Subject: turning plant stand for our teaching windowsills

Hello,

I look after the workshop of a college biology department. Our seedlings grow lopsided on the sills and dry out over weekends. We need a table-top plant stand with three shelves, one above another, that turns slowly so that every pot gets the same light. Each shelf needs a soil probe, and we want an audible warning when a pot is dry. We would build five a year for our own rooms.

Each shelf carries one wet pot of 0.5 kg, up to 90 mm across and 140 mm tall with its plant. The sills are 350 mm deep, with 550 mm of clear height, and nothing but the supply cord may swing or stand outside that. Students carry the stand between rooms, so keep it under 3 kg empty. A full turn should take no more than five minutes.

As plants grow, we change the height and direction of the shelves, with a screwdriver at most. An empty shelf must not drop when it is loosened. Students will also turn the stand by hand, any number of times either way. Nothing may wind up or break, and it must find its starting direction again by itself.

Pots are watered where they stand. Water and grit will run over everything and must not reach the electrics. The rooms have 12 V adapters with 5.5 x 2.1 mm barrel plugs, and we allow 5.5 W for each stand. We want a switch on it that cuts everything.

Parts and bought-in work should stay under 200 euros a stand. We are a small model-making workshop: there is no money for moulds or dies, and one technician assembles and repairs with hand tools, without setting gauges.

Regards,
Workshop technician, Biology

The designer's answer:

**1. What three pots do to a small tower**

A 90 mm pot that clears the mast sits with its centre about 85 mm from the axis. It puts 4.9 N x 85 mm = 0.42 N m on its shelf, and the shelf's own weight adds about 0.06. The shelves swing by hand, so the worst case is all three pots on one side: 3 x 0.48 = 1.4 N m.

I estimate 2.6 kg empty, of which the shelves are 0.36 kg. Taking the rest as centred, the loaded centre of mass is (1.5 x 85 + 0.36 x 51) / 4.1 = 36 mm off the axis. The deck's feet, on a 150 mm square, leave only 39 mm, and on them alone about 4 N at the mast's top would tip the stand. Two outriggers therefore hold four more feet on a 300 mm square: 4.1 x 9.81 x (150 - 36) / 419 = 11 N. They weigh 0.23 kg together, and are screwed to the tray's sides because only 1 mm is free under it.

**2. One mast, with shelves facing opposite ways**

Corner posts would shade the plants and keep the shelves from swinging round, so I use one central mast. With all shelves facing one way, the lowest pot would have 271 - 181 = 90 mm of headroom, too little for a 140 mm plant. I turn the middle shelf to the other side. The lowest plant then grows up to the top shelf's underside: 337 - 181 = 156 mm.

The shelves are 174 x 156 mm. Their far corners sweep a 309 mm circle, inside the 350 mm sill. A probe left hanging could swing out further, so each shelf has two 7.5 mm holes beside the mast. An idle probe's prongs go through them, and its head rests on the wood between.

The mast is 1-1/4 inch PVC pipe, 42.2 mm outside. Its 35 mm bore holds the probe leads and the spare loops of the lower two. Steel pipe of the same size would add about 0.8 kg and bring the stand to 3.4 kg, over the limit. The pipe is cemented into a stock adapter, which screws into a floor flange, so no joint has to be machined.

**3. A wide bearing, low down**

A pin bearing 20 mm long would turn 1.4 N m into a 70 N side load at each end, and would block the axis where the supply must pass. A bought ring turntable, 140 x 89 x 8.5 mm, leaves the axis free. With all pots on the motor's side, the turning load's centre of mass lies about 50 mm out, inside the 57 mm ball race, so the pots alone never lever the ring open.

**4. Only two cores cross the turning seam**

A flexible cord would wind up when students turn the stand. A slip ring does not. With the electronics below, all the probe signals would have to cross it. I put motor, controller and probe modules in the upper box, so only the 12 V pair crosses. Fuse, switch and cord stay in the lower box.

**5. Enough torque, without shaking the plants**

The NEMA 17 stepper holds 0.31 N m at 1 A. At 0.8 A in sixteenth steps that is 0.31 x 0.8 x 0.707 = 0.175 N m, and I count on 0.12 running. Bearing, slip ring and starting need an estimated 0.14 N m, so driving the mast directly fails. A 12-tooth pinion on a 56-tooth fixed gear gives 4.67:1. At 90 % efficiency the tower gets 0.50 N m running and 0.73 held. A hand can still turn it, with about 12 N at the side of the upper box.

At 6 degrees a second the full steps come at 6/360 x 4.67 x 200 = 15.6 Hz, close to the loaded tower's estimated 16 Hz resonance. The controller therefore turns plants at 2 degrees a second, or 5.2 Hz. One turn takes three minutes.

An encoder would cost money and add little. A Hall switch passing a magnet in the fixed gear gives the starting direction again.

**6. Gears that nobody has to set**

A slotted motor mount needs a gauge and a practised hand. Here pilots place everything: the gear's foot in the bearing's bore, the drum on the outer ring, the chassis on a peg beside the motor, and the motor plate in a nest. The teeth are thinned by 0.55 mm in all, so they can run 0.55 / (2 tan 20°), about 0.75 mm, closer than the nominal 51 mm. The plays of the fits add up to 0.7 mm, which leaves little for printing errors: a trial set must run free, or the teeth be thinned and their roots deepened further. The second peg stands in a slot and only stops the chassis turning.

**7. Water runs off before it reaches the seam**

The lower box has a closed roof with one round well for the bearing. The well's rim stands 4.5 mm above the roof and 3 mm up inside the cover's skirt, and the square cover hides it at every heading. The running gap is 1.5 mm, because the stacked parts may stray by nearly 1 mm. What still gets in drains through two tubes of 5 mm bore, printed on the tray, which pass through the deck. From plain holes it would fall 16 mm through the box that holds the supply parts.

Under the mast, a sealed gland passes the six probe wires and two grooves under the flange let drips out. The flange screws have sealing washers and closed nuts, and so have the outriggers' screws inside the tray. The cover's four screws have the same washers under their heads; bare, they would let the lid's run-off in.

**8. A clamp that holds a shelf and spares the pipe**

A screw point on PVC dents it, and its force depends on the hand. Instead the screw pulls a cranked spring leaf home against a solid stop, and the leaf's nose presses on the back of the mast. Two jaws in the front of the shelf's hole take the reaction at their lower edge, about 4 mm below the nose. At an estimated 125 N this couple gives 125 x 4.1 mm = 0.51 N m against the 0.48 needed. Friction adds to it, and must: a 90 mm pot at the shelf's end sits at 138 - 45 = 93 mm and needs 0.52.

The shelf is 6 mm plywood. At 5 mm the couple would be 0.39 N m and too weak without friction. Rubber pads in the clip hold a loosened, empty shelf, and a screw near the mast's top keeps the shelves on.

**Making, five a year**

No piece needs a mould or die.

- Tray, cover and drum: printed in resin, for smooth outsides and close pilots.
- Deck, chassis, gear, pinion and clips: printed in PETG, all but the clips on a flat face that needs no support.
- Motor plate: laser-cut 3 mm aluminium, which also spreads the motor's heat.
- Outriggers: laser-cut from the same sheet, with one bend.
- Clip leaf: laser-cut and bent stainless spring steel.
- Shelves: routed plywood, oiled.
- Mast: sawn and drilled pipe.
- Controller: a two-layer carrier for bought modules and a buzzer.
- Bought: turntable, motor, slip ring, probes and their modules, pipe fittings, glands and connectors.

**Assembly and service**

1. Screw the outriggers to the tray. Fit the supply parts, then bearing, gear, magnet and slip ring. Plug in the ring and close the deck.
2. Set the drum and chassis on the bearing; four long screws clamp both.
3. Fit the controller. Lower the motor, plate and pinion in as one unit, with two screws.
4. Build up the cover with gland, flange and mast, and thread the probe leads. Plug in the harness while the cover lies beside the base, then fit four screws with their sealing washers.
5. Slide on the shelves from the lowest up, fit the stop screw and plug in the probes.

The motor comes out after the cover and two screws. The supply wiring is reached through the deck.

**Check against the brief**

- Three 0.5 kg pots: to be tested. The clamp's margin without friction is only 6 %, and gone with a pot at the shelf's end. If a shelf tips in the test, it must become thicker, with a longer leaf that still presses with 125 N: 7 mm would give 125 x 5.1 = 0.64 N m. An overloaded shelf tips a few degrees and binds on the mast.
- 90 x 140 mm plants: met as set, with 156 mm of headroom; not if all shelves face one way, a limit still to be put to the buyer.
- 350 mm sill: met with each probe in its pot or parked in its shelf, 309 mm swept and 314 mm over the outriggers. A probe left hanging can still swing out further: the low one, as drawn, reaches 197 mm from the axis against 175. Its free lead must be shortened or tied back.
- 550 mm height: met as set, 343 + 140 = 483 mm over the top plant and about 485 mm over the leads. Met too with the top shelf at its highest, 406 + 140 = 546 mm. This places the stop screw: 5 mm higher, it would let the plant reach 551 mm.
- Under 3 kg: met on the 2.6 kg estimate.
- Full turn in five minutes: met, three minutes.
- Shelves set with a screwdriver: met. To pass a lead's hole, that lead must be unplugged and pushed into the mast.
- Loosened shelf stays up: to be tested.
- Turning by hand: met, by the slip ring. The heading is lost until the magnet is passed again. That it does so by itself isn't shown: the controller's program must seek the magnet.
- Water: to be tested, with the well's drains led through the lower box in tubes, and the screws through the lid and the tray's sides sealed. The bearing's and the gear's screws, in the well, have no seals; their holes open under those parts, at least 2 mm above the well's drained floor. The main switch and fuse holder in the back wall are unsealed too, and need sealed types or a hood.
- Dry warning: to be tested, with its threshold in soil; the controller board is meant for a buzzer, but neither that nor the board's modules are in the model yet.
- 12 V and 5.5 W: 12 x 0.45 A = 5.4 W estimated, almost no margin; to be measured.
- Switch that cuts everything: met, it breaks the live core ahead of the slip ring. Only a computer plugged into the controller's USB socket would still feed the logic.
- Hand tools, no moulds: met. No gauges: open until the trial gears run free.
- 200 euros: not costed; prices of all parts and bought-in work must be added up before release. Stock pipe fittings, tool-free processes and the missing encoder serve it.
- Stability: to be tested, by turning the loaded stand by its top shelf. With all pots on one side, 11 N at the mast's top tips the stand; turning it by a shelf's end takes about 12 x 89 / 138 = 8 N. Facing the shelves opposite ways helps, but they are free to swing.

design.py (build123d, millimetres) builds the pieces and their assembly, and ends with product, the parts list, where each made piece names the folder of its shop programs. Its other words: bodies: what moves as one, the first standing still; joins: how the copies of a body hold; joints: a tree, each at 0 in the pose drawn; after: joints that move first; holds_by: the pair that keeps a setting, or hand, or load; flexible: thin and springy; stops: copies that meet at the end of a range; couples: gears, screws, belts and cables; cables: drawn only; order: each copy with the way it comes from, and how far; show: about six seconds of the product at work; slack: loose by nature, but captive; carries: the load of its use; yearly: how many are made in a year; spec: the ratings, loads, sizes and flows of such a product; turn: leaves its place by turning; drives: what moves each axis; tools: tool points with their payload. Part 1 of 2:

FILE: design.py
"""Rotating three-tier plant stand with a soil probe for each shelf."""

from math import acos, cos, degrees, pi, radians, sin, sqrt, tan

from build123d import *


# Base, outside
BASE, BASE_CORNER, WALL = 178, 5, 3
COVER_Z, COVER_H, COVER_EDGE, SKIRT_EDGE = 46, 56, 5, 2
RUNNING_GAP = 1.5
TRAY_Z, TRAY_EDGE = 1, 4
TRAY_H, BASE_TOP = COVER_Z - RUNNING_GAP - TRAY_Z, COVER_Z + COVER_H
RECESS_L, RECESS_H, RECESS_DEPTH, RECESS_RIM, RECESS_BLEND = 157, 25, 7, 5, 1.5
POST_SQUARE = 121
LEAD_IN, SLIP = 0.6, 0.4  # chamfer of pilots, and their play on the diameter
PUSH, WIDE_SLIP = 0.3, 0.8  # play of what is pushed in, and of pilots that span the whole box
CLOSE = 0.2  # play of the small pilots that place the pinion

# Tray and deck
WELL_R, WELL_FLOOR, UPSTAND_Z, RIB_T = 74, 21, 49, 2.4  # round well in the roof: its underside, and the top of its rim
FOOT_SQUARE, FOOT_D, FOOT_H = 150, 12, 3
OUTER_SQUARE, ARM_EDGE, ARM_BEND = 300, 7, 3  # the outriggers' feet, the metal round their centres, and the inside of the bend
ARM_ROOT, ARM_BAY, ARM_WEB_L, ARM_WEB_H, ARM_SCREW_Y, ARM_SCREW_Z = 8, (28, 40), 160, 34, 40, 16
PANEL_Z, GLAND_X, FUSE_X, SWITCH_X = 13, 50, 14, -26  # back wall
DRAIN_X, DRAIN_D, DRAIN_TUBE = 66, 5, 8  # the last: outside of the tubes that lead the drains through the deck
DECK, DECK_T, DECK_SCREW_X, DECK_SCREW_Y = 168, 4, 78, 60  # opening in the underside, and the plate that shuts it
DECK_BEVEL, DECK_BEVEL_L = 3, 120  # room for the corners of the panel nuts
LEDGE_W, LEDGE_H, LEDGE_NUT = 16, 7, 2  # blocks that stand on the deck, and the height of their nuts
NUT_AF, NUT_H, SQUARE_NUT_H = 7, 3.2, 2.2  # M4
KEY_W, KEY_L, KEY_H, KEY_R, KEY_ANGLE = 4, 10, 3, 31, 45
INSERT_D, INSERT_L, SMALL_INSERT_D, CLEAR_M4, CLEAR_M3 = 5, 6, 4, 4.5, 3.4  # M4 and M3
SINK_M4, COUNTERBORE_M4 = 8.96, 8.6

# Turntable bearing, 5.5 inch, and the drum on it
TABLE, TABLE_BORE, TABLE_H, TABLE_Z, RACE_R, BALL_D = 140, 89, 8.5, 26, 57, 5
FIXED_PCD, TURNING_PCD = 102, 128  # four M4 in each ring
DRUM_R, DRUM_BORE, DRUM_H, DRUM_LIP, DRUM_BOSS = 72.5, 132, 16, 3, 10
PEG_D, PEG_H, PEG_R = 5, 4, 69
PEG_FLOAT = 0.8  # room either way along the far peg's slot: the two prints' peg distances stray by 0.5
DRUM_Z = TABLE_Z + TABLE_H

# Drive
MODULE, PINION_TEETH, GEAR_TEETH, SHIFT, DEDENDUM, FACE = 1.5, 12, 56, 0.3, 1.5, 12
PINION_THINNING, GEAR_THINNING, TOOTH_LEAD = 0.1, 0.45, 1.5  # the teeth run from 0.7 under their centre distance to 0.8 over it
CENTRES, RATIO = MODULE * (PINION_TEETH + GEAR_TEETH) / 2, GEAR_TEETH / PINION_TEETH
GEAR_Z, GEAR_FOOT = TABLE_Z + 2, 7  # the gear's foot is its pilot in the bearing's bore
GEAR_H = GEAR_FOOT + FACE
PINION_Z, HUB_D, HUB_H, HUB_NUT_R = GEAR_Z + GEAR_FOOT + 1, 22, 8, 4.2
MOTOR_ANGLE = 315
PLATE_L, PLATE_W, PLATE_T, PLATE_CORNER, PLATE_SINK, PLATE_SEAT = 46, 66, 3.04, 4, 7.3, 6
PLATE_HOLES = [(-15, 27), (15, -27)]
MOTOR, MOTOR_L, MOTOR_HOLES, MOTOR_PILOT = 42, 34, 31, 22  # NEMA 17
SHAFT_D, SHAFT_L, SHAFT_FLAT = 5, 23.5, 2
RING_D, RING_L, RING_FLANGE, RING_FLANGE_T, RING_PCD, ROTOR_D = 22, 19, 44.5, 2.4, 35, 7.8  # slip ring
RING_SEAT, RING_COLLAR, ROTOR_L = 15, 5.4, 10
RING_Z, GEAR_NUT_Z = GEAR_Z + RING_SEAT, GEAR_Z - WALL
HOME_ANGLE, HOME_R, HOME_HOLES, HOME_T, MAGNET = 225, 28, 17, 3, 5

# Chassis and cover, inside
CHASSIS, CHASSIS_T, CHASSIS_SINK, POST_D, LID_T, LID_RIB = 170, 5, 2, 14, 5, 2.5
CHASSIS_Z = DRUM_Z + DRUM_H
CHASSIS_TOP, LID_Z = CHASSIS_Z + CHASSIS_T, BASE_TOP - LID_T
PLATE_Z = CHASSIS_Z + PLATE_SEAT
MOTOR_Z = PLATE_Z + PLATE_T
COVER_KEY_W, COVER_KEY_T = 4, 3  # rib in the cover's front wall
BOSS_D, BOSS_H, PILOT_D = 7, 5, 2.3  # bosses for ST2.9 screws
COUPLER_HOLE = 14
LEAD_GLAND_D, LEAD_GLAND_L, LEAD_GLAND_H, LEAD_RING = 16, 15, 22, 2.4  # M16, for the six probe wires
SEAL_T, SEAL_FITTED, FLANGE_WASHER_T = 1.5, 1.2, 1  # the gland's seal, free and squeezed
WEEPS, WEEP_W, WEEP_DEPTH = (60, 120), 4, 1.2  # headings of the grooves under the flange
PCB_T, PCB_Z = 1.6, CHASSIS_TOP + BOSS_H
BOARD_L, BOARD_W, BOARD_Y, BOARD_CORNER, BOARD_HOLE = 100, 60, 53, 2, 3.2
USB_X, USB_Z, USB_D = 23.6, 6.5, 16  # the Nano's socket on the board, and the opening for its plug
VENTS, VENT_PITCH, VENT_W, VENT_H, VENT_X, VENT_Z = 8, 5, 2, 22, 16, 77  # in the cover's back
HOOD_GAP, HOOD_T, HOOD_LAP = 4, 2, 4
BOARD_HOLES = [(-46, -26), (46, -26), (-46, 26), (46, 26), (0, 14)]
XH_PITCH, SOCKET_Y, XH_H, XH_W, XH_TAIL = 2.5, 24, 9.8, 5.75, 7  # JST XH; an inline socket is longer by its tail
PH_PITCH, PH_H, PH_W = 2, 8, 4.5  # JST PH for the home switch, so that its lead and a probe module's can't be swapped
JST = {"XH": (XH_PITCH, XH_H), "PH": (PH_PITCH, PH_H)}  # pitch, and height with the plug in
SOCKETS = {"J1": (-19, "XH", 2), "J2": (-34, "XH", 4), "J3": (-6, "PH", 3), "J4": (8, "XH", 3), "J5": (21, "XH", 3), "J6": (34, "XH", 3)}  # x, series, poles
SUPPLY_SOCKET, LID_SOCKET, CRADLE_PAD = (-52, 17), (-22, -60), 2.5  # inline sockets under the well and under the lid
TIE_Y, TIE_W, TIE_H = -44, 10, 3.5  # eye on the chassis for the probes' harness
MODULE_L, MODULE_W, MODULE_X, MODULE_YS, MODULE_HOLE_X = 31, 14, -56, (15, -15, -39), -7.5
HEADER_PITCH, HEADER_X, HEADER_H, PLUG_L = 2.54, 13.5, 2.5, 14

# Mast
PIPE_D, PIPE_WALL, MAST_L, MAST_TOP = 42.2, 3.6, 282, 419  # 1-1/4 inch schedule 40
MAST_Z = MAST_TOP - MAST_L
LEAD_HOLE, SPARE_LOOP = 11, 75  # the second is the loop of spare lead in the mast
LEAD_HOLES = [(240, 29), (312, 209), (394, 45)]  # height and heading
STOP_Z, STOP_HEADING, STOP_D, STOP_HEAD = 409, 100, 3, 5.6  # the M3 screw that keeps the top shelf on the mast
FLANGE_D, FLANGE_T, FLANGE_HUB, FLANGE_H, FLANGE_PCD, FLANGE_SINK, FLANGE_SCREW_L = 90, 4, 52, 15.5, 72, 9, 14
NPT_PITCH, THREAD_DEPTH = 25.4 / 11.5, 0.3  # 1-1/4 NPT
ADAPTER_Z, THREAD_L, OCTAGON_AF, OCTAGON_H, OCTAGON_TURN, SOCKET_D, ADAPTER_H = 106.5, 23, 50.5, 8.5, 15, 49.5, 55
ENGAGED = BASE_TOP + FLANGE_H - ADAPTER_Z

# Shelves and clips
SHELF_L, SHELF_W, SHELF_BACK, SHELF_CORNER, SHELF_CORNER_R, SHELF_EDGE, SHELF_HOLE = 174, 156, 36, 9, 5, 1.5, 42.7
JAW_ANGLE, JAW_SPAN, JAW_R, JAW_LEAD = 60, 30, PIPE_D / 2 + 0.02, 0.4  # two hollow jaws in the hole's front wedge the mast
NOTCH_BACK, NOTCH_W, POCKET_BACK, POCKET_W, POCKET_SKIN, POCKET_R = 23, 16.4, 28, 23.6, 1.8, 3.2  # room for the leaf, behind the hole
SHELF_T = 6
PARK_Y, PARK_D = 60, 7.5  # two holes beside the mast, for the prongs of an idle probe
SHELVES = [(181, 35), (277, 210), (343, 35)]  # height of the top face, heading
SHELF_SCREWS, SHELF_SCREW_L, SHELF_SCREW_HOLE, SHELF_SINK = [(-24.5, -16.5), (-24.5, 16.5)], 30, 3.2, 6
CLIP_W, CLIP_H, CLIP_BACK, CLIP_PLATE, CLIP_LIP, CLIP_BORE, CLIP_MOUTH = 48, 15.5, 30.5, 1.6, 2, 42.4, 100
CLIP_TAPER = 1.2  # the arms' outside is centred so far behind the bore, and they thin toward their tips
CLIP_SCREW_L, CLIP_RELIEF, CLIP_SINK_D = 8, 0.4, 8.4
PAD_D, PAD_T, PAD_ANGLE, PAD_PRESS = 6, 1.5, 70, 0.35  # a rubber pad inside each arm, and how far the mast presses it back
LEAF_T, LEAF_W, LEAF_X, LEAF_ANGLE, LEAF_R, LEAF_FREE = 0.61, 22, -26.2, 45, 2.5, 9  # the last: bent so much further than it sits
TAIL_W, TAIL_L, TAIL_TAPER = 10, (NUT_AF + PUSH) / 2, 4.5
NOSE_W, NOSE_TAPER, NOSE_DEPTH = 12, 3.5, 1.5  # the last: under the shelf's top face
LEAF_REACH, LEAF_TANGENT = -PIPE_D / 2 - LEAF_X - LEAF_T, LEAF_R * tan(radians(LEAF_ANGLE / 2))
LEAF_RISE = CLIP_H / 2 + SHELF_T - NOSE_DEPTH - LEAF_REACH / tan(radians(LEAF_ANGLE)) - LEAF_TANGENT  # from the screw to the bend
NOSE_L = LEAF_REACH / sin(radians(LEAF_ANGLE)) - LEAF_TANGENT
NOSE_HORN = (PIPE_D - sqrt(PIPE_D**2 - NOSE_W**2)) / 2 / sin(radians(LEAF_ANGLE))  # its edge is hollow, to lie on the mast
POT_X, POT_KG = 85, 0.5

# Probes and cord
PROBE_L, PROBE_W, PRONG_W, PROBE_HEAD, PROBE_POINT, PROBE_PINS_Z = 60, 20, 6.5, 13.5, 7, 2.1
PROBES = [((60, 125, 254), 48, 9, 83), ((-41, -36, 330.5), 238, -1, -84), ((71, 120, 416.5), -50, 83, 0)]  # place, heading, dip, roll
SPLICE_AT, SPLICE_L, SPLICE_STEP = (20.5, 19, 430), 17, 9
INLET_AT, INLET_HEADING, INLET_DIP, INLET_L, INLET_D = (163, 188, 22), 3, 24, 45, 12
WIRE_D, CORD_D = 1.5, 4
GRIP = 0.04  # by which a plug's contacts pinch

UP = (Align.CENTER, Align.CENTER, Align.MIN)
DOWN = (Align.CENTER, Align.CENTER, Align.MAX)


def square(side):
    return [(x * side / 2, y * side / 2) for x, y in ((1, 1), (-1, 1), (-1, -1), (1, -1))]


def polar(r, angle):
    return r * cos(radians(angle)), r * sin(radians(angle))


def level(z):
    return Plane.XY.offset(z)


def rim(part, z):
    """The edges that lie at height z."""
    return part.edges().filter_by(lambda e: abs(e.bounding_box().min.Z - z) < 1e-3 and e.bounding_box().size.Z < 1e-3)


def circles(part, z, d):
    return rim(part, z).filter_by(GeomType.CIRCLE).filter_by(lambda e: abs(e.radius - d / 2) < 1e-3)


def turned(points):
    """A half section (r, z) to revolve about Z."""
    with BuildSketch(Plane.XZ) as section:
        Polygon(*points, align=None)
    return section.sketch


def spur(teeth, shift, thinning, first):
    """Outline of a 20 degree involute spur gear whose first tooth points at that angle."""
    pitch, pressure = MODULE * teeth / 2, radians(20)
    base, tip, root = pitch * cos(pressure), pitch + MODULE * (1 + shift), pitch - MODULE * (DEDENDUM - shift)
    thick = MODULE * (pi / 2 + 2 * shift * tan(pressure)) - thinning
    start = max(base, root)

    def half(r):
        a = acos(min(base / r, 1))
        return degrees(thick / (2 * pitch) + tan(pressure) - pressure - tan(a) + a)

    radii = [start + (tip - start) * k / 4 for k in range(5)]
    with BuildSketch() as tooth:
        with BuildLine():
            for side in (-1, 1):
                Spline([polar(r, side * half(r)) for r in radii])
            ThreePointArc(polar(tip, -half(tip)), (tip, 0), polar(tip, half(tip)))
            Polyline(polar(start, -half(start)), polar(root - MODULE, -half(start)), polar(root - MODULE, half(start)), polar(start, half(start)))
        make_face()
    with BuildSketch() as outline:
        Circle(root)
        with PolarLocations(0, teeth, first):
            add(tooth.sketch)
    return outline.sketch


def tooth_lead(teeth, shift, z, way):
    """The ring that chamfers the teeth's ends at height z; way: toward the teeth."""
    tip = MODULE * (teeth / 2 + 1 + shift)
    return turned([(tip - TOOTH_LEAD, z), (tip + 1, z), (tip + 1, z + way * (TOOTH_LEAD + 1))])


def cradle(poles):
    """Pad, cheeks and back stop for an inline socket, in the socket's place."""
    width, back = (poles - 1) * XH_PITCH + 4.9 + SLIP, -0.5 - XH_W / 2
    corner = (Align.CENTER, Align.MIN, Align.MIN)
    with BuildPart() as seat:
        with Locations((0, back - CRADLE_PAD, -XH_TAIL - RIB_T)):
            Box(width + 2 * RIB_T, CRADLE_PAD + 1.5, 2 * XH_TAIL, align=corner)
        with Locations((0, back, -XH_TAIL)):
            Box(width, XH_W, 2 * XH_TAIL, align=corner, mode=Mode.SUBTRACT)
    return seat.part


def hanging(at, ceiling):
    """Place of an inline socket under that height, with its mouth to the front."""
    return Location(Plane((*at, ceiling - CRADLE_PAD - 0.5 - XH_W / 2), x_dir=(-1, 0, 0), z_dir=(0, -1, 0)))


DECK_SCREWS = [(x * DECK_SCREW_X, y * DECK_SCREW_Y) for x, y in square(2)]
DRAINS = [(-DRAIN_X, 0), (DRAIN_X, 0)]
FIXED_SCREWS = [polar(FIXED_PCD / 2, 45 + 90 * k) for k in range(4)]
TURNING_SCREWS = [polar(TURNING_PCD / 2, 90 * k) for k in range(4)]
PEGS = [polar(PEG_R, MOTOR_ANGLE + 180 * k) for k in range(2)]
KEY_PLAN = Rot(0, 0, KEY_ANGLE) * Pos(KEY_R, 0)
SUPPLY_SOCKET_AT, LID_SOCKET_AT = hanging(SUPPLY_SOCKET, WELL_FLOOR), hanging(LID_SOCKET, LID_Z)
RING_SCREWS = [polar(RING_PCD / 2, KEY_ANGLE + 60 + 120 * k) for k in range(3)]
FLANGE_SCREWS = [polar(FLANGE_PCD / 2, 90 * k) for k in range(4)]
MOTOR_PLAN = Rot(0, 0, MOTOR_ANGLE) * Pos(CENTRES, 0)
PLATE_SCREWS = [MOTOR_PLAN * Pos(*at) for at in PLATE_HOLES]
HOME_PLAN = Rot(0, 0, HOME_ANGLE) * Pos(HOME_R, 0)
HOME_SCREWS = [HOME_PLAN * Pos(0, side * HOME_HOLES / 2) for side in (-1, 1)]
BOARD_PLAN = Pos(0, BOARD_Y) * Rot(0, 0, 180)
BOARD_SCREWS = [BOARD_PLAN * Pos(x, y) for x, y in BOARD_HOLES]
MODULE_PLANS = [Pos(MODULE_X, y) * Rot(0, 0, 180) for y in MODULE_YS]
MODULE_SCREWS = [at * Pos(MODULE_HOLE_X, 0) for at in MODULE_PLANS]
PAD_SEATS = [Rot(0, 0, side) * Pos(PIPE_D / 2 + PAD_T - PAD_PRESS, 0, CLIP_H / 2) * Rot(0, 90, 0) for side in (-PAD_ANGLE, PAD_ANGLE)]
MAST_HOLES = [*((z, heading, LEAD_HOLE) for z, heading in LEAD_HOLES), (STOP_Z, STOP_HEADING, STOP_D)]


# ---------------------------------------------------------------- made pieces


def make_tray():
    """Fixed lower box: grip recess in front, supply parts in the back wall, open below.

    Its roof is shut but for the round well of the bearing, whose raised rim the cover hides at every heading."""
    inside, front = BASE - 2 * WALL, RECESS_DEPTH
    floor, seat, top, upstand, panel = (z - TRAY_Z for z in (WELL_FLOOR, TABLE_Z, GEAR_Z, UPSTAND_Z, PANEL_Z))
    pilot, gutter = (TABLE_BORE - SLIP) / 2, floor + WALL
    with BuildPart() as tray:
        with BuildSketch():
            RectangleRounded(BASE, BASE, BASE_CORNER)
        extrude(amount=TRAY_H)
        fillet(rim(tray.part, 0) + rim(tray.part, TRAY_H), TRAY_EDGE)
        with BuildSketch(Plane.XZ.offset(BASE / 2)):
            with Locations((0, TRAY_H / 2)):
                SlotOverall(RECESS_L, RECESS_H)
        extrude(amount=-RECESS_DEPTH, mode=Mode.SUBTRACT)
        fillet(tray.faces().filter_by(Plane.XZ).sort_by(Axis.Y)[0].inner_wires()[0].edges(), RECESS_RIM)
        fillet(tray.faces().filter_by(Plane.XZ).sort_by(Axis.Y)[1].edges(), RECESS_BLEND)
        # The room, thick-walled behind the recess, and the opening that the deck shuts
        with BuildSketch(level(WALL)):
            with Locations((0, front / 2)):
                RectangleRounded(inside, inside - front, 2)
        extrude(amount=TRAY_H - 2 * WALL, mode=Mode.SUBTRACT)
        with BuildSketch():
            RectangleRounded(DECK, DECK, 2)
        extrude(amount=DECK_T, mode=Mode.SUBTRACT)
        chamfer(tray.faces().sort_by(Axis.Z)[0].inner_wires()[0].edges(), 0.3)
        # Corner blocks over the feet, each with a slot for a square nut
        with BuildSketch(level(DECK_T)):
            with Locations([(x * DECK_SCREW_X, y * (inside / 2 - LEDGE_W)) for x, y in square(2)]):
                Rectangle(LEDGE_W, 2 * LEDGE_W)
            with Locations((0, front / 2)):
                Rectangle(inside, inside - front, mode=Mode.INTERSECT)
        extrude(amount=LEDGE_H)
        with Locations([(x * (DECK_SCREW_X + (NUT_AF + PUSH - LEDGE_W) / 2), y * DECK_SCREW_Y, DECK_T + LEDGE_NUT) for x, y in square(2)]):
            Box(LEDGE_W, NUT_AF + PUSH, SQUARE_NUT_H + PUSH, align=UP, mode=Mode.SUBTRACT)
        with Locations(level(DECK_T + LEDGE_H)), Locations(DECK_SCREWS):
            Hole(CLEAR_M4 / 2, LEDGE_H)
        # The well: rim, drained gutter, seat and pilot of the bearing's inner ring, and the gear's keyed platform
        with Locations((0, 0, floor)):
            Cylinder(WELL_R + RIB_T, upstand - floor, align=UP)
        revolve(turned([(0, top), (pilot, top), (pilot, seat), (RACE_R - 1, seat), (RACE_R - 1, gutter), (WELL_R, gutter), (WELL_R, upstand), (0, upstand)]), Axis.Z, mode=Mode.SUBTRACT)
        with BuildSketch(level(floor)):
            Circle(pilot - WALL)
            Circle(RING_FLANGE / 2 + 2, mode=Mode.SUBTRACT)
        extrude(amount=top - WALL - floor, mode=Mode.SUBTRACT)
        with Locations(level(top)), Locations(KEY_PLAN):
            Box(KEY_L, KEY_W, KEY_H, align=UP)
        chamfer(rim(tray.part, top + KEY_H) + circles(tray.part, top, 2 * pilot) + circles(tray.part, upstand, 2 * WELL_R), LEAD_IN)
        Hole((RING_D + SLIP) / 2)
        with Locations(FIXED_SCREWS + RING_SCREWS):
            Hole(CLEAR_M4 / 2)
        with BuildSketch(level(floor)):
            with PolarLocations(RING_PCD / 2, 3, KEY_ANGLE + 60):
                RegularPolygon((NUT_AF + PUSH) / 2, 6, major_radius=False, rotation=30)
        extrude(amount=GEAR_NUT_Z - WELL_FLOOR, mode=Mode.SUBTRACT)
        with Locations(DRAINS):
            Cylinder(DRAIN_TUBE / 2, floor + 1, align=UP)
            Hole(DRAIN_D / 2)
        with Locations(Pos(0, 0, -TRAY_Z) * SUPPLY_SOCKET_AT):
            add(cradle(2))
        # M12 gland, M12 fuse holder, and a 19 x 13 rocker in a wall thinned to 1.8 for its catches
        with BuildSketch(Plane.XZ.offset(-BASE / 2)):
            with Locations((GLAND_X, panel), (FUSE_X, panel)):
                Circle((12 + SLIP) / 2)
            with Locations((SWITCH_X, panel)):
                Rectangle(19.4, 13)
        extrude(amount=WALL, mode=Mode.SUBTRACT)
        with BuildSketch(Plane.XZ.offset(WALL - BASE / 2)):
            with Locations((SWITCH_X, panel)):
                RectangleRounded(26, 15, 2)
        extrude(amount=-1.2, mode=Mode.SUBTRACT)
        # The outriggers' screws, in both side walls
        with BuildSketch(Plane.YZ):
            with Locations((-ARM_SCREW_Y, ARM_SCREW_Z - TRAY_Z), (ARM_SCREW_Y, ARM_SCREW_Z - TRAY_Z)):
                Circle(CLEAR_M4 / 2)
        extrude(amount=BASE, both=True, mode=Mode.SUBTRACT)
    return tray.part


def make_deck():
    """Floor of the lower box, with the feet; it comes off to reach the supply's wiring and plug."""
    edge = (DECK - WIDE_SLIP) / 2
    with BuildPart() as deck:
        with BuildSketch():
            RectangleRounded(DECK - WIDE_SLIP, DECK - WIDE_SLIP, 4)
        extrude(amount=DECK_T)
        chamfer(rim(deck.part, DECK_T), LEAD_IN)
        # The panel nuts end at any angle: a bevel clears their corners, whichever way round the deck goes in
        with BuildSketch(Plane.YZ):
            Polygon((edge - DECK_BEVEL, DECK_T), (edge, DECK_T - DECK_BEVEL), (edge, DECK_T), align=None)
            mirror(about=Plane.YZ)
        extrude(amount=DECK_BEVEL_L / 2, both=True, mode=Mode.SUBTRACT)
        with Locations(Rot(180, 0, 0)):
            with Locations(DECK_SCREWS):
                CounterSinkHole(CLEAR_M4 / 2, SINK_M4 / 2, counter_sink_angle=90)
            with Locations(square(FOOT_SQUARE)):
                Hole((FOOT_D + SLIP) / 2, FOOT_H - TRAY_Z)
        with Locations(DRAINS):
            Hole(DRAIN_TUBE / 2 + WIDE_SLIP)
    return deck.part


def make_gear():
    """Fixed gear, centred by its foot in the bearing's own bore; the slip ring's flange lies in its top, beside the home magnet."""
    with BuildPart() as gear:
        Cylinder((TABLE_BORE - PUSH) / 2, GEAR_FOOT, align=UP)
        chamfer(rim(gear.part, 0), LEAD_IN)
        extrude(level(GEAR_FOOT) * spur(GEAR_TEETH, -SHIFT, GEAR_THINNING, MOTOR_ANGLE), amount=FACE)
        revolve(tooth_lead(GEAR_TEETH, -SHIFT, GEAR_H, -1), Axis.Z, mode=Mode.SUBTRACT)
        with Locations(KEY_PLAN):
            Box(KEY_L + 2 * WIDE_SLIP, KEY_W + SLIP, KEY_H + 1, align=UP, mode=Mode.SUBTRACT)
        Hole((RING_D + SLIP) / 2)
        with Locations((0, 0, RING_SEAT)):
            Cylinder((RING_FLANGE + SLIP) / 2, FACE, align=UP, mode=Mode.SUBTRACT)
        chamfer(circles(gear.part, RING_SEAT, RING_D + SLIP), LEAD_IN)
        with Locations(RING_SCREWS):
            Hole(CLEAR_M4 / 2)
        with Locations((*polar(HOME_R, HOME_ANGLE), GEAR_H)):
            Hole((MAGNET + PUSH) / 2, MAGNET)
    return gear.part


def make_pinion():
    """D-bore for the motor's shaft; the set screw's nut drops into a slot in the hub."""
    top, screw_z = FACE + HUB_H, FACE + HUB_H / 2
    with BuildPart() as pinion:
        extrude(spur(PINION_TEETH, SHIFT, PINION_THINNING, 180 / PINION_TEETH), amount=FACE)
        revolve(tooth_lead(PINION_TEETH, SHIFT, 0, 1), Axis.Z, mode=Mode.SUBTRACT)
        with Locations((0, 0, FACE)):
            Cylinder(HUB_D / 2, HUB_H, align=UP)
        chamfer(rim(pinion.part, top), LEAD_IN)
        with BuildSketch():
            Circle((SHAFT_D + CLOSE) / 2)
            with Locations((SHAFT_FLAT + CLOSE / 2, 0)):
                Rectangle(SHAFT_D, SHAFT_D, align=(Align.MIN, Align.CENTER), mode=Mode.SUBTRACT)
        extrude(amount=top, mode=Mode.SUBTRACT)
        chamfer(pinion.faces().sort_by(Axis.Z)[-1].inner_wires()[0].edges(), 0.4)
        with BuildSketch(Plane.YZ.offset(HUB_NUT_R - PUSH)):
            with Locations((0, screw_z)):
                RegularPolygon((5.5 + PUSH) / 2, 6, major_radius=False, rotation=30)
                Rectangle(5.5 + PUSH, HUB_H, align=(Align.CENTER, Align.MIN))
        extrude(amount=2.4 + PUSH, mode=Mode.SUBTRACT)
        with BuildSketch(Plane.YZ):
            with Locations((0, screw_z)):
                Circle(CLEAR_M3 / 2)
        extrude(amount=HUB_D, mode=Mode.SUBTRACT)
    return pinion.part


def make_motor_plate():
    """NEMA 17 face. It drops into a nest that fixes the mesh, lifts out with motor and pinion, and spreads the motor's heat."""
    with BuildPart() as plate:
        with BuildSketch():
            RectangleRounded(PLATE_L, PLATE_W, PLATE_CORNER)
            Circle((MOTOR_PILOT + CLOSE) / 2, mode=Mode.SUBTRACT)
            with Locations(PLATE_HOLES):
                Circle(CLEAR_M3 / 2, mode=Mode.SUBTRACT)
        extrude(amount=PLATE_T)
        with Locations(Rot(180, 0, 0)), Locations(square(MOTOR_HOLES)):
            CounterSinkHole(CLEAR_M3 / 2, PLATE_SINK / 2, counter_sink_angle=90)
    return plate.part


def make_outrigger():
    """Bent plate that holds two feet far outside the tray; the origin is on the tray's side, level with the tops of the feet."""
    web, x, y = ARM_WEB_L / 2, (OUTER_SQUARE - BASE) / 2, OUTER_SQUARE / 2
    half = [ARM_BAY, (x + ARM_EDGE, y - ARM_EDGE), (x + ARM_EDGE, y + ARM_EDGE), (x - ARM_EDGE, y + ARM_EDGE), (ARM_ROOT, web)]
    with BuildPart() as arm:
        with BuildSketch(Plane.XZ):
            Polygon((0, 0), (2 * ARM_ROOT, 0), (2 * ARM_ROOT, PLATE_T), (PLATE_T, PLATE_T), (PLATE_T, ARM_WEB_H), (0, ARM_WEB_H), align=None)
        extrude(amount=web, both=True)
        fillet(rim(arm.part, PLATE_T).filter_by(Axis.Y).sort_by(Axis.X)[0], ARM_BEND)
        fillet(rim(arm.part, 0).filter_by(Axis.Y).sort_by(Axis.X)[0], ARM_BEND + PLATE_T)
        fillet(rim(arm.part, ARM_WEB_H).filter_by(Axis.X), ARM_EDGE)
        with BuildSketch() as plan:
            Polygon(*half, *[(u, -v) for u, v in half[::-1]], align=None)
            fillet(plan.vertices().filter_by(lambda v: v.X > ARM_BAY[0] + 1), ARM_EDGE)
        extrude(amount=PLATE_T)
        with BuildSketch(Plane.YZ):
            with Locations((-ARM_SCREW_Y, ARM_SCREW_Z - FOOT_H), (ARM_SCREW_Y, ARM_SCREW_Z - FOOT_H)):
                Circle(CLEAR_M4 / 2)
        extrude(amount=PLATE_T, mode=Mode.SUBTRACT)
    return arm.part


def make_drum():
    """Stands the chassis on the bearing's outer ring and shuts in the gears; a lip centres it on the ring, and two pegs place the chassis."""
    lip = (TABLE + PUSH) / 2
    with BuildPart() as drum:
        revolve(turned([(lip, -DRUM_LIP), (DRUM_R, -DRUM_LIP), (DRUM_R, DRUM_H), (DRUM_BORE / 2, DRUM_H), (DRUM_BORE / 2, 0), (lip, 0)]), Axis.Z)
        with Locations(TURNING_SCREWS):
            Cylinder(DRUM_BOSS / 2, DRUM_H, align=UP)
            Hole(CLEAR_M4 / 2)
        with Locations(level(DRUM_H)), Locations(PEGS):
            Cylinder(PEG_D / 2, PEG_H, align=UP)
        chamfer(rim(drum.part, DRUM_H + PEG_H) + circles(drum.part, -DRUM_LIP, 2 * lip), LEAD_IN)
    return drum.part


def make_chassis():
    """Turning floor of the upper box, with the motor plate's nest, board bosses and the four posts under the cover."""
    post_top, board, rail = LID_Z - CHASSIS_Z, CHASSIS_T + BOSS_H, PLATE_SEAT + 2.4
    post, edge = POST_SQUARE / 2, CHASSIS / 2 - 2
    with BuildPart() as chassis:
        with BuildSketch():
            RectangleRounded(CHASSIS, CHASSIS, 5)
            # A notch for the cover's rib
            with Locations((0, -CHASSIS / 2)):
                Rectangle(COVER_KEY_W + 2 * WIDE_SLIP, 2 * COVER_KEY_T, mode=Mode.SUBTRACT)
        extrude(amount=CHASSIS_T)
        chamfer(rim(chassis.part, 0) + rim(chassis.part, CHASSIS_T), LEAD_IN)
        with Locations(square(POST_SQUARE)):
            Cylinder(POST_D / 2, post_top, align=UP)
        chamfer(rim(chassis.part, post_top), 1)
        for plane in (Plane.XZ, Plane.YZ):
            for side in (-1, 1):
                with BuildSketch(plane.offset(side * post)):
                    Polygon((post, CHASSIS_T), (edge, CHASSIS_T), (post + POST_D / 2 - 1, post_top - 8), (post, post_top - 8), align=None)
                    mirror(about=Plane.YZ)
                extrude(amount=RIB_T / 2, both=True)
        with Locations(MOTOR_PLAN):
            Box(PLATE_L + CLOSE + 2 * RIB_T, PLATE_W + SLIP + 2 * RIB_T, PLATE_SEAT, align=UP)
            with GridLocations(0, PLATE_W + SLIP + RIB_T, 1, 2):
                Box(PLATE_L - 4 * PLATE_CORNER, RIB_T, rail, align=UP)
            with GridLocations(PLATE_L + CLOSE + RIB_T, 0, 2, 1):
                Box(RIB_T, PLATE_W - 4 * PLATE_CORNER, rail, align=UP)
        chamfer(rim(chassis.part, rail), LEAD_IN)
        with Locations(BOARD_SCREWS + MODULE_SCREWS):
            Cylinder(BOSS_D / 2, board, align=UP)
        # A cradle keeps each probe module from turning on its screw
        with Locations([at * Pos(MODULE_L / 4, 0) for at in MODULE_PLANS]):
            Box(WALL, MODULE_W + 2 * RIB_T, board + PCB_T, align=UP)
            with Locations((0, 0, board)):
                Box(WALL, MODULE_W + SLIP, PCB_T, align=UP, mode=Mode.SUBTRACT)
        with Locations((LID_SOCKET[0], TIE_Y, CHASSIS_T)):
            Box(TIE_W + 2 * RIB_T, 2 * RIB_T, TIE_H + RIB_T, align=UP)
            Box(TIE_W, 2 * RIB_T, TIE_H, align=UP, mode=Mode.SUBTRACT)
        with Locations(MOTOR_PLAN):
            Hole(HUB_D / 2 + 1.5)
        Hole(COUPLER_HOLE / 2)
        with Locations(level(CHASSIS_T)), Locations(TURNING_SCREWS):
            CounterBoreHole(CLEAR_M4 / 2, COUNTERBORE_M4 / 2, CHASSIS_SINK)
        # The peg beside the motor fixes the mesh in a round hole; the far one only clocks the chassis, in a slot that points at the first
        with BuildSketch():
            with Locations(PEGS[0]):
                Circle((PEG_D + CLOSE) / 2)
            with Locations(PEGS[1]):
                SlotCenterToCenter(2 * PEG_FLOAT, PEG_D + CLOSE, rotation=MOTOR_ANGLE)
        extrude(amount=PLATE_SEAT, mode=Mode.SUBTRACT)
        chamfer(rim(chassis.part, 0).filter_by(lambda e: any((e @ 0.5 - Vector(peg)).length < PEG_D for peg in PEGS)), 0.4)
        with Locations(BOARD_SCREWS + MODULE_SCREWS):
            Hole(PILOT_D / 2)
        with Locations(HOME_SCREWS + PLATE_SCREWS):
            Hole(SMALL_INSERT_D / 2)
        with Locations(level(post_top)), Locations(square(POST_SQUARE)):
            Hole(INSERT_D / 2, INSERT_L + 4)
    return chassis.part


def make_cover():
    """Turning upper box. Its skirt drips on the tray's roof, outside the rim of the well."""
    lid, vent = COVER_H - LID_T, VENT_Z - COVER_Z
    hood_w, hood_low, hood_high = VENTS * VENT_PITCH, vent - VENT_H / 2 - HOOD_LAP, vent + VENT_H / 2
    with BuildPart() as cover:
        Box(BASE, BASE, COVER_H, align=UP)
        fillet(cover.edges().filter_by(Axis.Z) + rim(cover.part, COVER_H), COVER_EDGE)
        fillet(rim(cover.part, 0), SKIRT_EDGE)
        with BuildSketch():
            RectangleRounded(BASE - 2 * WALL, BASE - 2 * WALL, BASE_CORNER - WALL)
        extrude(amount=lid, mode=Mode.SUBTRACT)
        # Ribs from a ring round the flange to the sockets of the posts
        with BuildSketch(level(lid)):
            Circle(FLANGE_D / 2 + WALL)
            Circle(FLANGE_D / 2, mode=Mode.SUBTRACT)
            with PolarLocations(POST_SQUARE / sqrt(2) - 21, 4, 45):
                Rectangle(36, WALL)
            with Locations(square(POST_SQUARE)):
                Circle(POST_D / 2 + WALL)
                Circle((POST_D + WIDE_SLIP) / 2, mode=Mode.SUBTRACT)
        extrude(amount=-LID_RIB)
        chamfer(circles(cover.part, lid - LID_RIB, POST_D + WIDE_SLIP), LEAD_IN)
        # Turned any other way, the cover stands 8 high on this rib, and its screws don't reach
        with Locations((0, WALL - BASE / 2, 1)):
            Box(COVER_KEY_W, COVER_KEY_T, lid - 1, align=(Align.CENTER, Align.MIN, Align.MIN))
        with Locations(Pos(0, 0, -COVER_Z) * LID_SOCKET_AT):
            add(cradle(6))
        with Locations(square(POST_SQUARE) + FLANGE_SCREWS):
            Hole(CLEAR_M4 / 2)
        Hole((LEAD_GLAND_D + SLIP) / 2)  # M16 gland
        # What runs down inside the mast leaves by two grooves under the back of the flange
        with BuildSketch(level(COVER_H)):
            with Locations([Rot(0, 0, heading) * Pos((FLANGE_D + PIPE_D) / 4, 0) for heading in WEEPS]):
                SlotCenterToCenter((FLANGE_D - PIPE_D) / 2 + WEEP_W, WEEP_W)
        extrude(amount=-WEEP_DEPTH, mode=Mode.SUBTRACT)
        # Opening for the USB plug, and slots for the buzzer's sound and the driver's heat
        with BuildSketch(Plane.XZ.offset(-BASE / 2)):
            with Locations((-USB_X, PCB_Z + USB_Z - COVER_Z)):
                Circle(USB_D / 2)
            with Locations((VENT_X, vent)), GridLocations(VENT_PITCH, 0, VENTS, 1):
                SlotOverall(VENT_H, VENT_W, rotation=90)
        extrude(amount=WALL, mode=Mode.SUBTRACT)
        # A hood, open below, sheds the lid's run-off past the slots
        for skin, mode in ((HOOD_T, Mode.ADD), (0, Mode.SUBTRACT)):
            back, eave = BASE / 2 + HOOD_GAP + skin, hood_high + skin / 2
            with BuildSketch(Plane.YZ.offset(VENT_X)):
                Polygon((BASE / 2, hood_low), (back, hood_low), (back, eave), (BASE / 2, eave + HOOD_GAP + skin), align=None)
            extrude(amount=hood_w / 2 + skin, both=True, mode=mode)
    return cover.part


def make_mast():
    with BuildPart() as mast:
        with BuildSketch():
            Circle(PIPE_D / 2)
            Circle(PIPE_D / 2 - PIPE_WALL, mode=Mode.SUBTRACT)
        extrude(amount=MAST_L)
        for z, heading, d in MAST_HOLES:
            with BuildSketch(Plane((0, 0, z - MAST_Z), z_dir=(*polar(1, heading), 0))):
                Circle(d / 2)
            extrude(amount=PIPE_D, mode=Mode.SUBTRACT)
    return mast.part


def make_shelf():
    """The origin is on the mast's axis, in the top face."""
    with BuildPart() as shelf:
        with BuildSketch() as plan:
            with Locations((SHELF_L / 2 - SHELF_BACK, 0)):
                Rectangle(SHELF_L, SHELF_W)
            chamfer(plan.vertices(), SHELF_CORNER)
            fillet(plan.vertices(), SHELF_CORNER_R)
        extrude(amount=-SHELF_T)
        fillet(rim(shelf.part, 0) + rim(shelf.part, -SHELF_T), SHELF_EDGE)
        with BuildSketch():
            Circle(SHELF_HOLE / 2)
            for side in (-JAW_ANGLE, JAW_ANGLE):
                Polygon((0, 0), polar(SHELF_HOLE, side - JAW_SPAN / 2), polar(SHELF_HOLE, side + JAW_SPAN / 2), align=None, mode=Mode.SUBTRACT)
            Circle(JAW_R)
        extrude(amount=-SHELF_T, mode=Mode.SUBTRACT)
        revolve(turned([(0, -SHELF_T), (JAW_R + JAW_LEAD, -SHELF_T), (JAW_R - JAW_LEAD, 2 * JAW_LEAD - SHELF_T)]), Axis.Z, mode=Mode.SUBTRACT)
        for back, width, depth in ((NOTCH_BACK, NOTCH_W, SHELF_T), (POCKET_BACK, POCKET_W, SHELF_T - POCKET_SKIN)):
            with BuildSketch(level(-SHELF_T)):
                with Locations((-back / 2, 0)):
                    RectangleRounded(back, width, POCKET_R)
            extrude(amount=depth, mode=Mode.SUBTRACT)
        with Locations(SHELF_SCREWS):
            CounterSinkHole(SHELF_SCREW_HOLE / 2, SHELF_SINK / 2, counter_sink_angle=90)
        # An idle probe is parked here, astride the wood between the holes
        with Locations((0, PARK_Y)), GridLocations(PROBE_W - PRONG_W, 0, 2, 1):
            Hole(PARK_D / 2)
    return shelf.part


def leaf_tail(play, top):
    """Corners (y, z) of the leaf's upright part, about the screw."""
    half = [(TAIL_W / 2 + play, -TAIL_L), (TAIL_W / 2 + play, 0), (LEAF_W / 2 + play, TAIL_TAPER), (LEAF_W / 2 + play, top)]
    return half + [(-y, z) for y, z in half[::-1]]


def make_clip():
    """C-shaped pipe clip with a flat back, in which the clamp's leaf and nut lie.

    Each arm springs a rubber pad onto the mast with 5 N, so that the empty shelf stays where it is while the screw is slack."""
    mid, tip = CLIP_H / 2, CLIP_MOUTH / 2
    with BuildPart() as clip:
        with BuildSketch(level(CLIP_LIP)):
            with Locations((-CLIP_TAPER, 0)):
                Circle(CLIP_W / 2)
                Rectangle(CLIP_BACK - CLIP_TAPER, CLIP_W, align=(Align.MAX, Align.CENTER))
            Polygon((0, 0), polar(CLIP_W, -tip), polar(CLIP_W, tip), align=None, mode=Mode.SUBTRACT)
        extrude(amount=CLIP_H - 2 * CLIP_LIP)
        with Locations((CLIP_PLATE / 2 - CLIP_BACK, 0)):
            Box(CLIP_PLATE, CLIP_W, CLIP_H, align=UP)
        # The shelf lies on a pad across the back and one on each arm
        with BuildSketch(level(CLIP_H)):
            with Locations((-CLIP_TAPER, 0)):
                Circle(CLIP_W / 2 - 0.4)
            with BuildSketch(mode=Mode.INTERSECT):
                with Locations(polar(CLIP_BORE / 2, tip + 14), polar(CLIP_BORE / 2, -tip - 14)):
                    Circle(4)
            with Locations(SHELF_SCREWS):
                Circle(3.5)
            with Locations((-CLIP_BACK, 0)):
                Rectangle(CLIP_BACK - CLIP_BORE / 2, 2 * SHELF_SCREWS[1][1], align=(Align.MIN, Align.CENTER))
        extrude(amount=-CLIP_LIP)
        with BuildSketch():
            with Locations((-CLIP_RELIEF / 2, 0)):
                SlotCenterToCenter(CLIP_RELIEF, CLIP_BORE)
        extrude(amount=CLIP_H, mode=Mode.SUBTRACT)
        chamfer(rim(clip.part, CLIP_LIP).filter_by(lambda e: (e @ 0.5 - Vector(0, 0, CLIP_LIP)).length < CLIP_BORE / 2 + 2 * CLIP_RELIEF), 0.4)
        with Locations(PAD_SEATS):
            Cylinder((PAD_D + PUSH) / 2, PAD_T, align=DOWN, mode=Mode.SUBTRACT)
        with Locations(SHELF_SCREWS):
            Hole(2.4 / 2)
        # The leaf's pocket: its floor keeps the square nut from turning, and the top edge of its wall is the leaf's fulcrum
        with BuildSketch(Plane.YZ.offset(LEAF_X)):
            with Locations((0, mid)):
                Polygon(*leaf_tail(PUSH, mid), align=None)
        extrude(amount=-LEAF_X, mode=Mode.SUBTRACT)
        with Locations((LEAF_X, 0, CLIP_H)):
            Box(2, LEAF_W + 2 * PUSH, CLIP_LIP, align=DOWN, mode=Mode.SUBTRACT)
        with Locations(Plane((-CLIP_BACK, 0, mid), z_dir=(-1, 0, 0))):
            CounterSinkHole(CLEAR_M4 / 2, CLIP_SINK_D / 2, CLIP_BACK / 2, counter_sink_angle=90)
    return clip.part


def make_clip_leaf():
    """Cranked spring of the shelf's clamp; the origin is on the screw's axis, in its back face.

    
    
    At a friction of 0.15 the shelf holds three times its pot; under more it tips by 4 degrees at most, and binds in its hole."""
    knee = Axis((LEAF_T + LEAF_R, 0, LEAF_RISE), (0, 1, 0))
    slope = Pos(knee.position) * Rot(0, LEAF_ANGLE, 0) * Pos(-LEAF_T - LEAF_R, 0, 0) * Location(Plane.YZ)
    with BuildPart() as leaf:
        with BuildSketch(Plane.YZ):
            Polygon(*leaf_tail(0, LEAF_RISE), align=None)
            Circle(CLEAR_M4 / 2, mode=Mode.SUBTRACT)
        extrude(amount=LEAF_T)
        revolve(leaf.faces().sort_by(Axis.Z)[-1], knee, LEAF_ANGLE)
        with BuildSketch(Plane(slope)):
            with BuildLine():
                side = [(NOSE_W / 2, NOSE_L + NOSE_HORN), (NOSE_W / 2, NOSE_TAPER), (LEAF_W / 2, 0)]
                edge = Polyline(*side, *[(-y, s) for y, s in side[::-1]])
                ThreePointArc(edge @ 1, (0, NOSE_L), edge @ 0)
            make_face()
        extrude(amount=LEAF_T)
    return leaf.part


def make_controller():
    """Bare carrier board for the Nano, the stepper driver, the 5 V converter and the buzzer."""
    with BuildPart() as board:
        with BuildSketch():
            RectangleRounded(BOARD_L, BOARD_W, BOARD_CORNER)
            with Locations(BOARD_HOLES):
                Circle(BOARD_HOLE / 2, mode=Mode.SUBTRACT)
        extrude(amount=PCB_T)
    return board.part


# ---------------------------------------------------------------- bought units


def table_ring(inner, outer, screws):
    """One ring of the turntable, with its groove for the balls and four M4 holes."""
    with BuildPart() as ring:
        revolve(turned([(inner, 0), (outer, 0), (outer, TABLE_H), (inner, TABLE_H)]), Axis.Z)
        chamfer(ring.edges().filter_by(GeomType.CIRCLE), 0.3)
        with Locations((0, 0, TABLE_H / 2)):
            Torus(RACE_R, BALL_D / 2 + 0.05, mode=Mode.SUBTRACT)
        with Locations(screws):
            Hole(4 / 2)
    return ring.part


def make_table_fixed():
    """Inner ring, with the row of balls drawn as one ring."""
    with BuildPart() as ring:
        add(table_ring(TABLE_BORE / 2, RACE_R - 0.4, FIXED_SCREWS))
        with Locations((0, 0, TABLE_H / 2)):
            Torus(RACE_R - 0.1, BALL_D / 2 + 0.05)
    return ring.part


def make_table_turning():
    return table_ring(RACE_R + 0.4, TABLE / 2, TURNING_SCREWS)


def make_motor():
    """NEMA 17 stator with its lead socket; the face is z = 0 and the shaft points down."""
    with BuildPart() as motor:
        for z, length, corner in ((0, 8, 3), (8, MOTOR_L - 17, 5), (MOTOR_L - 9, 9, 3)):
            with BuildSketch(level(z)) as section:
                Rectangle(MOTOR, MOTOR)
                chamfer(section.vertices(), corner)
            extrude(amount=length)
        Cylinder(MOTOR_PILOT / 2, 2, align=DOWN)
        with Locations((0, MOTOR / 2 + 2, MOTOR_L - 5)):
            Box(16, 4, 7)
            Box(14, 4, 4.5, mode=Mode.SUBTRACT)
        with Locations((0, 0, -2)):
            Cylinder(SHAFT_D / 2 + 0.05, MOTOR_L, align=UP, mode=Mode.SUBTRACT)
        with Locations(square(MOTOR_HOLES)):
            Cylinder(3 / 2, 4.5, align=UP, mode=Mode.SUBTRACT)
    return motor.part


def make_motor_shaft():
    with BuildPart() as shaft:
        with Locations((0, 0, -SHAFT_L)):
            Cylinder(SHAFT_D / 2, SHAFT_L + MOTOR_L - 2.1, align=UP)
            chamfer(rim(shaft.part, -SHAFT_L), 0.3)
            with Locations((SHAFT_FLAT + 1, 0)):
                Box(2, SHAFT_D, SHAFT_L - 2.5, align=UP, mode=Mode.SUBTRACT)
    return shaft.part


def make_motor_plug():
    """JST PH, six ways."""
    with BuildPart() as plug:
        Box(14, 4.5 + GRIP, 7, align=UP)
    return plug.part


def make_slip_ring():
    """Capsule; the underside of its flange is z = 0."""
    with BuildPart() as capsule:
        Cylinder(RING_D / 2, RING_L, align=DOWN)
        chamfer(rim(capsule.part, -RING_L), LEAD_IN)
        Cylinder(RING_D / 2, RING_COLLAR, align=UP)
        Cylinder(RING_FLANGE / 2, RING_FLANGE_T, align=UP)
        with Locations(RING_SCREWS):
            Hole(5 / 2)
        with Locations((0, 0, RING_COLLAR)):
            Hole(ROTOR_D / 2 + 0.05, RING_L)
    return capsule.part


def make_slip_ring_rotor():
    with BuildPart() as rotor:
        with Locations((0, 0, RING_COLLAR + ROTOR_L)):
            Cylinder(ROTOR_D / 2, ROTOR_L + RING_L - 0.1, align=DOWN)
        chamfer(rim(rotor.part, RING_COLLAR + ROTOR_L), LEAD_IN)
    return rotor.part


def make_rotor_grommet():
    """Soft coupling between the chassis and the slip ring's rotor; it is slit, and goes round the leads once their plug is through the hole."""
    r, h, lip = (ROTOR_D - 0.3) / 2, COUPLER_HOLE / 2, 1.5
    with BuildPart() as ring:
        revolve(turned([(r, -lip), (h + 0.5, -lip), (h + lip, 0), (h, 0), (h, CHASSIS_T), (h + lip, CHASSIS_T), (h + 0.5, CHASSIS_T + lip), (r, CHASSIS_T + lip)]), Axis.Z)
    return ring.part


def make_home_switch():
    with BuildPart() as switch:
        with BuildSketch():
            RectangleRounded(11, HOME_HOLES + 8.5, 2)
            with Locations((0, -HOME_HOLES / 2), (0, HOME_HOLES / 2)):
                Circle(3.2 / 2, mode=Mode.SUBTRACT)
        extrude(amount=HOME_T)
    return switch.part


def make_probe_module():
    """Comparator board with trimmer, LM393 and two headers."""
    with BuildPart() as module:
        Box(MODULE_L, MODULE_W, PCB_T, align=UP)
        with Locations((MODULE_HOLE_X, 0)):
            Hole(3.1 / 2)
        with Locations(level(PCB_T)):
            with Locations((3, 3)):
                Box(7, 6.6, 5, align=UP)
                Cylinder(2, 5.6, align=UP)
            with Locations((3, -4)):
                Box(5, 4, 1.6, align=UP)
            for x, poles in ((-HEADER_X, 2), (HEADER_X, 4)):
                with Locations((x, 0)):
                    Box(HEADER_PITCH, poles * HEADER_PITCH, HEADER_H, align=UP)
                    with GridLocations(0, HEADER_PITCH, 1, poles):
                        Box(0.64, 0.64, HEADER_H + 6, align=UP)
    return module.part


def header_plug(poles):
    """Crimp housing for a 2.54 mm pin header; its mouth is z = 0."""
    with BuildPart() as plug:
        Box(HEADER_PITCH, poles * HEADER_PITCH, PLUG_L, align=UP)
        with GridLocations(0, HEADER_PITCH, 1, poles):
            Box(0.64, 0.64 - GRIP, 7, align=UP, mode=Mode.SUBTRACT)
            with Locations((HEADER_PITCH / 2, 0, 8.5)):
                Box(0.8, 1.5, 2, mode=Mode.SUBTRACT)
    return plug.part


def make_probe_plug():
    return header_plug(2)


def make_module_plug():
    return header_plug(4)


def xh_socket(poles, tail=0):
    """JST XH socket with its keyway; an inline one has a tail for its crimps."""
    length = (poles - 1) * XH_PITCH
    with BuildPart() as socket:
        with Locations((0, -0.5, -tail)):
            Box(length + 4.9, XH_W, 7 + tail, align=UP)
        with Locations((0, -0.5, 2)):
            Box(length + 3.3, 4.2, 5, align=UP, mode=Mode.SUBTRACT)
        with Locations((0, 2, 3)):
            Box(1.6, 1, 4, align=UP, mode=Mode.SUBTRACT)
    return socket.part

def xh_plug(poles):
    length = (poles - 1) * XH_PITCH
    with BuildPart() as plug:
        with Locations((0, -0.5, 2)):
            Box(length + 3.3, 4.2 + GRIP, XH_H - 2, align=UP)
        with Locations((0, -0.5, XH_H)):
            Box(length + 4.8, 4.2, 1, align=DOWN)
        with Locations((0, 1.9, 3.2)):
            Box(1.3, 0.7, XH_H - 3.2, align=UP)
    return plug.part


def make_home_socket():
    """JST PH socket, three ways, with its keyway."""
    with BuildPart() as socket:
        with Locations((0, -0.5)):
            Box(2 * PH_PITCH + 3.9, PH_W, 6, align=UP)
            with Locations((0, 0, 1.2)):
                Box(2 * PH_PITCH + 2.9, PH_W - 1, 6, align=UP, mode=Mode.SUBTRACT)
            with Locations((0, PH_W / 2, 2)):
                Box(PH_PITCH + 1, 1, 4, align=UP, mode=Mode.SUBTRACT)
    return socket.part


def make_home_plug():
    """JST PH plug, three ways, with its key."""
    with BuildPart() as plug:
        with Locations((0, -0.5, PH_H)):
            Box(2 * PH_PITCH + 2.9, PH_W - 1 + GRIP, PH_H - 1.2, align=DOWN)
            Box(2 * PH_PITCH + 3.8, PH_W, 1, align=DOWN)
            with Locations((0, PH_W / 2 - 0.5)):
                Box(PH_PITCH + 0.7, 1, PH_H - 2.2, align=DOWN)
    return plug.part


def make_probe():
    """Fork probe; x runs from its head to the points."""
    y, gap = (PROBE_W - PRONG_W) / 2, PROBE_W - 2 * PRONG_W
    with BuildPart() as probe:
        with BuildSketch():
            Polygon((0, 0), (PROBE_HEAD, 0), (PROBE_HEAD, gap / 2), (PROBE_L - PROBE_POINT, gap / 2), (PROBE_L, y), (PROBE_L - PROBE_POINT, PROBE_W / 2), (0, PROBE_W / 2), align=None)
            mirror(about=Plane.XZ)
            with Locations((PROBE_HEAD + 1.5, 0)):
                Circle(gap / 2, mode=Mode.SUBTRACT)
            with Locations((2.5, -7.5), (2.5, 7.5)):
                Circle(3 / 2, mode=Mode.SUBTRACT)
        extrude(amount=PCB_T / 2, both=True)
        # Tinned electrodes with seven pairs of vias each
        with BuildSketch():
            with Locations((33.5, -y), (33.5, y)):
                SlotOverall(40, 2)
                with GridLocations(5.25, 2.8, 7, 2):
                    Circle(1)
        extrude(amount=PCB_T / 2 + 0.1, both=True)
        with Locations((33.5, -y), (33.5, y)), GridLocations(5.25, 2.8, 7, 2):
            Hole(0.4)
        with Locations((1.5, 0, PCB_T / 2)):
            Box(HEADER_PITCH, 2 * HEADER_PITCH, HEADER_H, align=UP)
        with Locations((1.5, 0, PROBE_PINS_Z)), GridLocations(0, HEADER_PITCH, 1, 2):
            Box(9, 0.64, 0.64, align=(Align.MAX, Align.CENTER, Align.CENTER))
    return probe.part


def make_splice():
    with BuildPart() as sleeve:
        with BuildSketch():
            SlotOverall(4.6, 3.2)
        extrude(amount=SPLICE_STEP)
        fillet(sleeve.edges().filter_by(Plane.XY), 0.5)
        with BuildSketch():
            SlotOverall(3.6, 2.2)
        extrude(amount=SPLICE_L)
    return sleeve.part


def make_flange():
    """Floor flange, 1-1/4 NPT."""
    with BuildPart() as flange:
        Cylinder(FLANGE_D / 2, FLANGE_T, align=UP)
        Cylinder(FLANGE_HUB / 2, FLANGE_H, align=UP)
        fillet(circles(flange.part, FLANGE_T, FLANGE_HUB), 4)
        fillet(circles(flange.part, FLANGE_T, FLANGE_D) + circles(flange.part, FLANGE_H, FLANGE_HUB), 1)
        with Locations((0, 0, FLANGE_H)):
            CounterSinkHole(PIPE_D / 2, PIPE_D / 2 + 1, counter_sink_angle=90)
        with Locations(level(FLANGE_T)), Locations(FLANGE_SCREWS):
            CounterSinkHole(5 / 2, FLANGE_SINK / 2, counter_sink_angle=90)
    return flange.part


def make_adapter():
    """Male adapter, 1-1/4 NPT to solvent socket. The bare turns of the thread are drawn as shallow rings."""
    r = PIPE_D / 2
    with BuildPart() as adapter:
        Cylinder(r, THREAD_L, align=UP)
        chamfer(rim(adapter.part, 0), 1)
        with BuildSketch(level(THREAD_L)):
            RegularPolygon(OCTAGON_AF / 2, 8, major_radius=False, rotation=OCTAGON_TURN)
        extrude(amount=OCTAGON_H)
        with Locations((0, 0, THREAD_L)):
            Cylinder(SOCKET_D / 2, ADAPTER_H - THREAD_L, align=UP)
        with BuildSketch(Plane.XZ):
            with BuildLine():
                wave = [(r - 0.1 - THREAD_DEPTH * (k % 2), ENGAGED + 0.5 + k * NPT_PITCH / 2) for k in range(11)]
                Spline(wave, tangents=[(0, 1)] * len(wave))
                Polyline(wave[-1], (r + 1, wave[-1][1]), (r + 1, wave[0][1]), wave[0])
            make_face()
        revolve(axis=Axis.Z, mode=Mode.SUBTRACT)
        Hole(r - PIPE_WALL - 1)
        with Locations((0, 0, ADAPTER_H)):
            CounterSinkHole(r + 0.05, r + 0.8, ADAPTER_Z + ADAPTER_H - MAST_Z, counter_sink_angle=90)
    return adapter.part


def make_inlet():
    """Moulded inline barrel socket, 5.5 x 2.1, with a ribbed strain relief; the cord enters at z = 0."""
    r = INLET_D / 2
    with BuildPart() as inlet:
        revolve(turned([(0, 0), (3.5, 0), (4.5, 10), (r - 1, 10), (r, 13), (r, 24), (r - 2.2, INLET_L), (2.8, INLET_L), (2.8, INLET_L - 10), (1, INLET_L - 10), (1, INLET_L - 1), (0, INLET_L - 1)]), Axis.Z)
        for z in (2, 4.5, 7):
            revolve(turned([(2.8, z), (r, z), (r, z + 1), (2.8, z + 1)]), Axis.Z, mode=Mode.SUBTRACT)
    return inlet.part


def make_gland():
    with BuildPart() as gland:
        revolve(turned([(0, -8), (6, -8), (6, 5.5), (8.35, 5.5), (8.35, 16), (7.95, 17.1), (6, 22), (0, 22)]), Axis.Z)
        with BuildSketch():
            RegularPolygon(15 / 2, 6, major_radius=False)
        extrude(amount=3.5)
        Hole(CORD_D / 2 + 0.1)
    return gland.part


def make_lead_gland():
    """It stands on the lid, inside the flange. Its seal grips each probe wire, and stops drips that fall down the mast."""
    r = LEAD_GLAND_D / 2
    with BuildPart() as gland:
        revolve(turned([(0, -LEAD_GLAND_L), (r, -LEAD_GLAND_L), (r, 17), (9.5, 17), (7, LEAD_GLAND_H), (0, LEAD_GLAND_H)]), Axis.Z)
        for z, high in ((0, 4), (7, 10)):
            with BuildSketch(level(z)):
                RegularPolygon(19 / 2, 6, major_radius=False)
            extrude(amount=high)
        with PolarLocations(LEAD_RING, 6):
            Hole(WIRE_D / 2 + 0.05)
        with Locations((0, 0, 7)):
            Cylinder(r - 3, 7 + LEAD_GLAND_L, align=DOWN, mode=Mode.SUBTRACT)
    return gland.part


def make_fuse_holder():
    """Panel holder for a 5 x 20 fuse, with its cap and two solder tags."""
    with BuildPart() as holder:
        revolve(turned([(0, -24), (5, -24), (5, -11), (6, -11), (6, 0), (7.5, 0), (7.5, 3), (6, 3), (6, 9), (0, 9)]), Axis.Z)
        with Locations((-3, 0, -24), (3, 0, -24)):
            Box(0.6, 3, 6, align=DOWN)
    return holder.part


def make_switch():
    with BuildPart() as switch:
        Box(19, 12.7, 11, align=DOWN)
        Box(21, 15, 2, align=UP)
        with BuildSketch(Plane.XZ):
            Polygon((-8.3, 2), (8.3, 2), (8.3, 5.1), (-8.3, 3.1), align=None)
        extrude(amount=5, both=True)
        with Locations((-3.5, 0, -11), (3.5, 0, -11)):
            Box(0.8, 4.8, 6.1, align=DOWN)
    return switch.part


def make_usb_cap():
    """Rubber blanking plug; the underside of its head is z = 0."""
    r = (USB_D + PUSH) / 2
    with BuildPart() as cap:
        revolve(turned([(0, 0), (r - 2, 0), (r - 2, -WALL - 1), (r - 1, -WALL - 1), (r, -WALL), (r, 0), (r + 2, 0), (r + 2, 1), (r + 1, 2), (0, 2)]), Axis.Z)
    return cap.part


# ---------------------------------------------------------------- standard parts


def screw(d, length, head, point, drive, size):
    """head: its section (r, z) from the shank outward and up; point: radius and length of the tip."""
    top = head[-1][1]
    with BuildPart() as part:
        revolve(turned([(0, -length), (point[0], -length), (d / 2, point[1] - length), *head, (0, top)]), Axis.Z)
        if drive == "hex":
            with BuildSketch(level(top)):
                RegularPolygon(size / 2, 6, major_radius=False)
            extrude(amount=-0.7 * size, mode=Mode.SUBTRACT)
        else:
            for plane in (Plane.XZ, Plane.YZ):
                with BuildSketch(plane):
                    Polygon((-size / 2, top), (-size / 8, top - size / 2), (size / 8, top - size / 2), (size / 2, top), align=None)
                extrude(amount=size / 10, both=True, mode=Mode.SUBTRACT)
    return part.part


def cap_screw(d, length, head, key):
    return screw(d, length, [(d / 2, 0), (head / 2, 0), (head / 2, 0.9 * d), (0.45 * head, d)], (0.39 * d, 0.12 * d), "hex", key)


def sunk_screw(d, length, head, key):
    return screw(d, length, [(d / 2, (d - head) / 2), (head / 2, 0)], (0.4 * d, 0.1 * d), "hex", key)
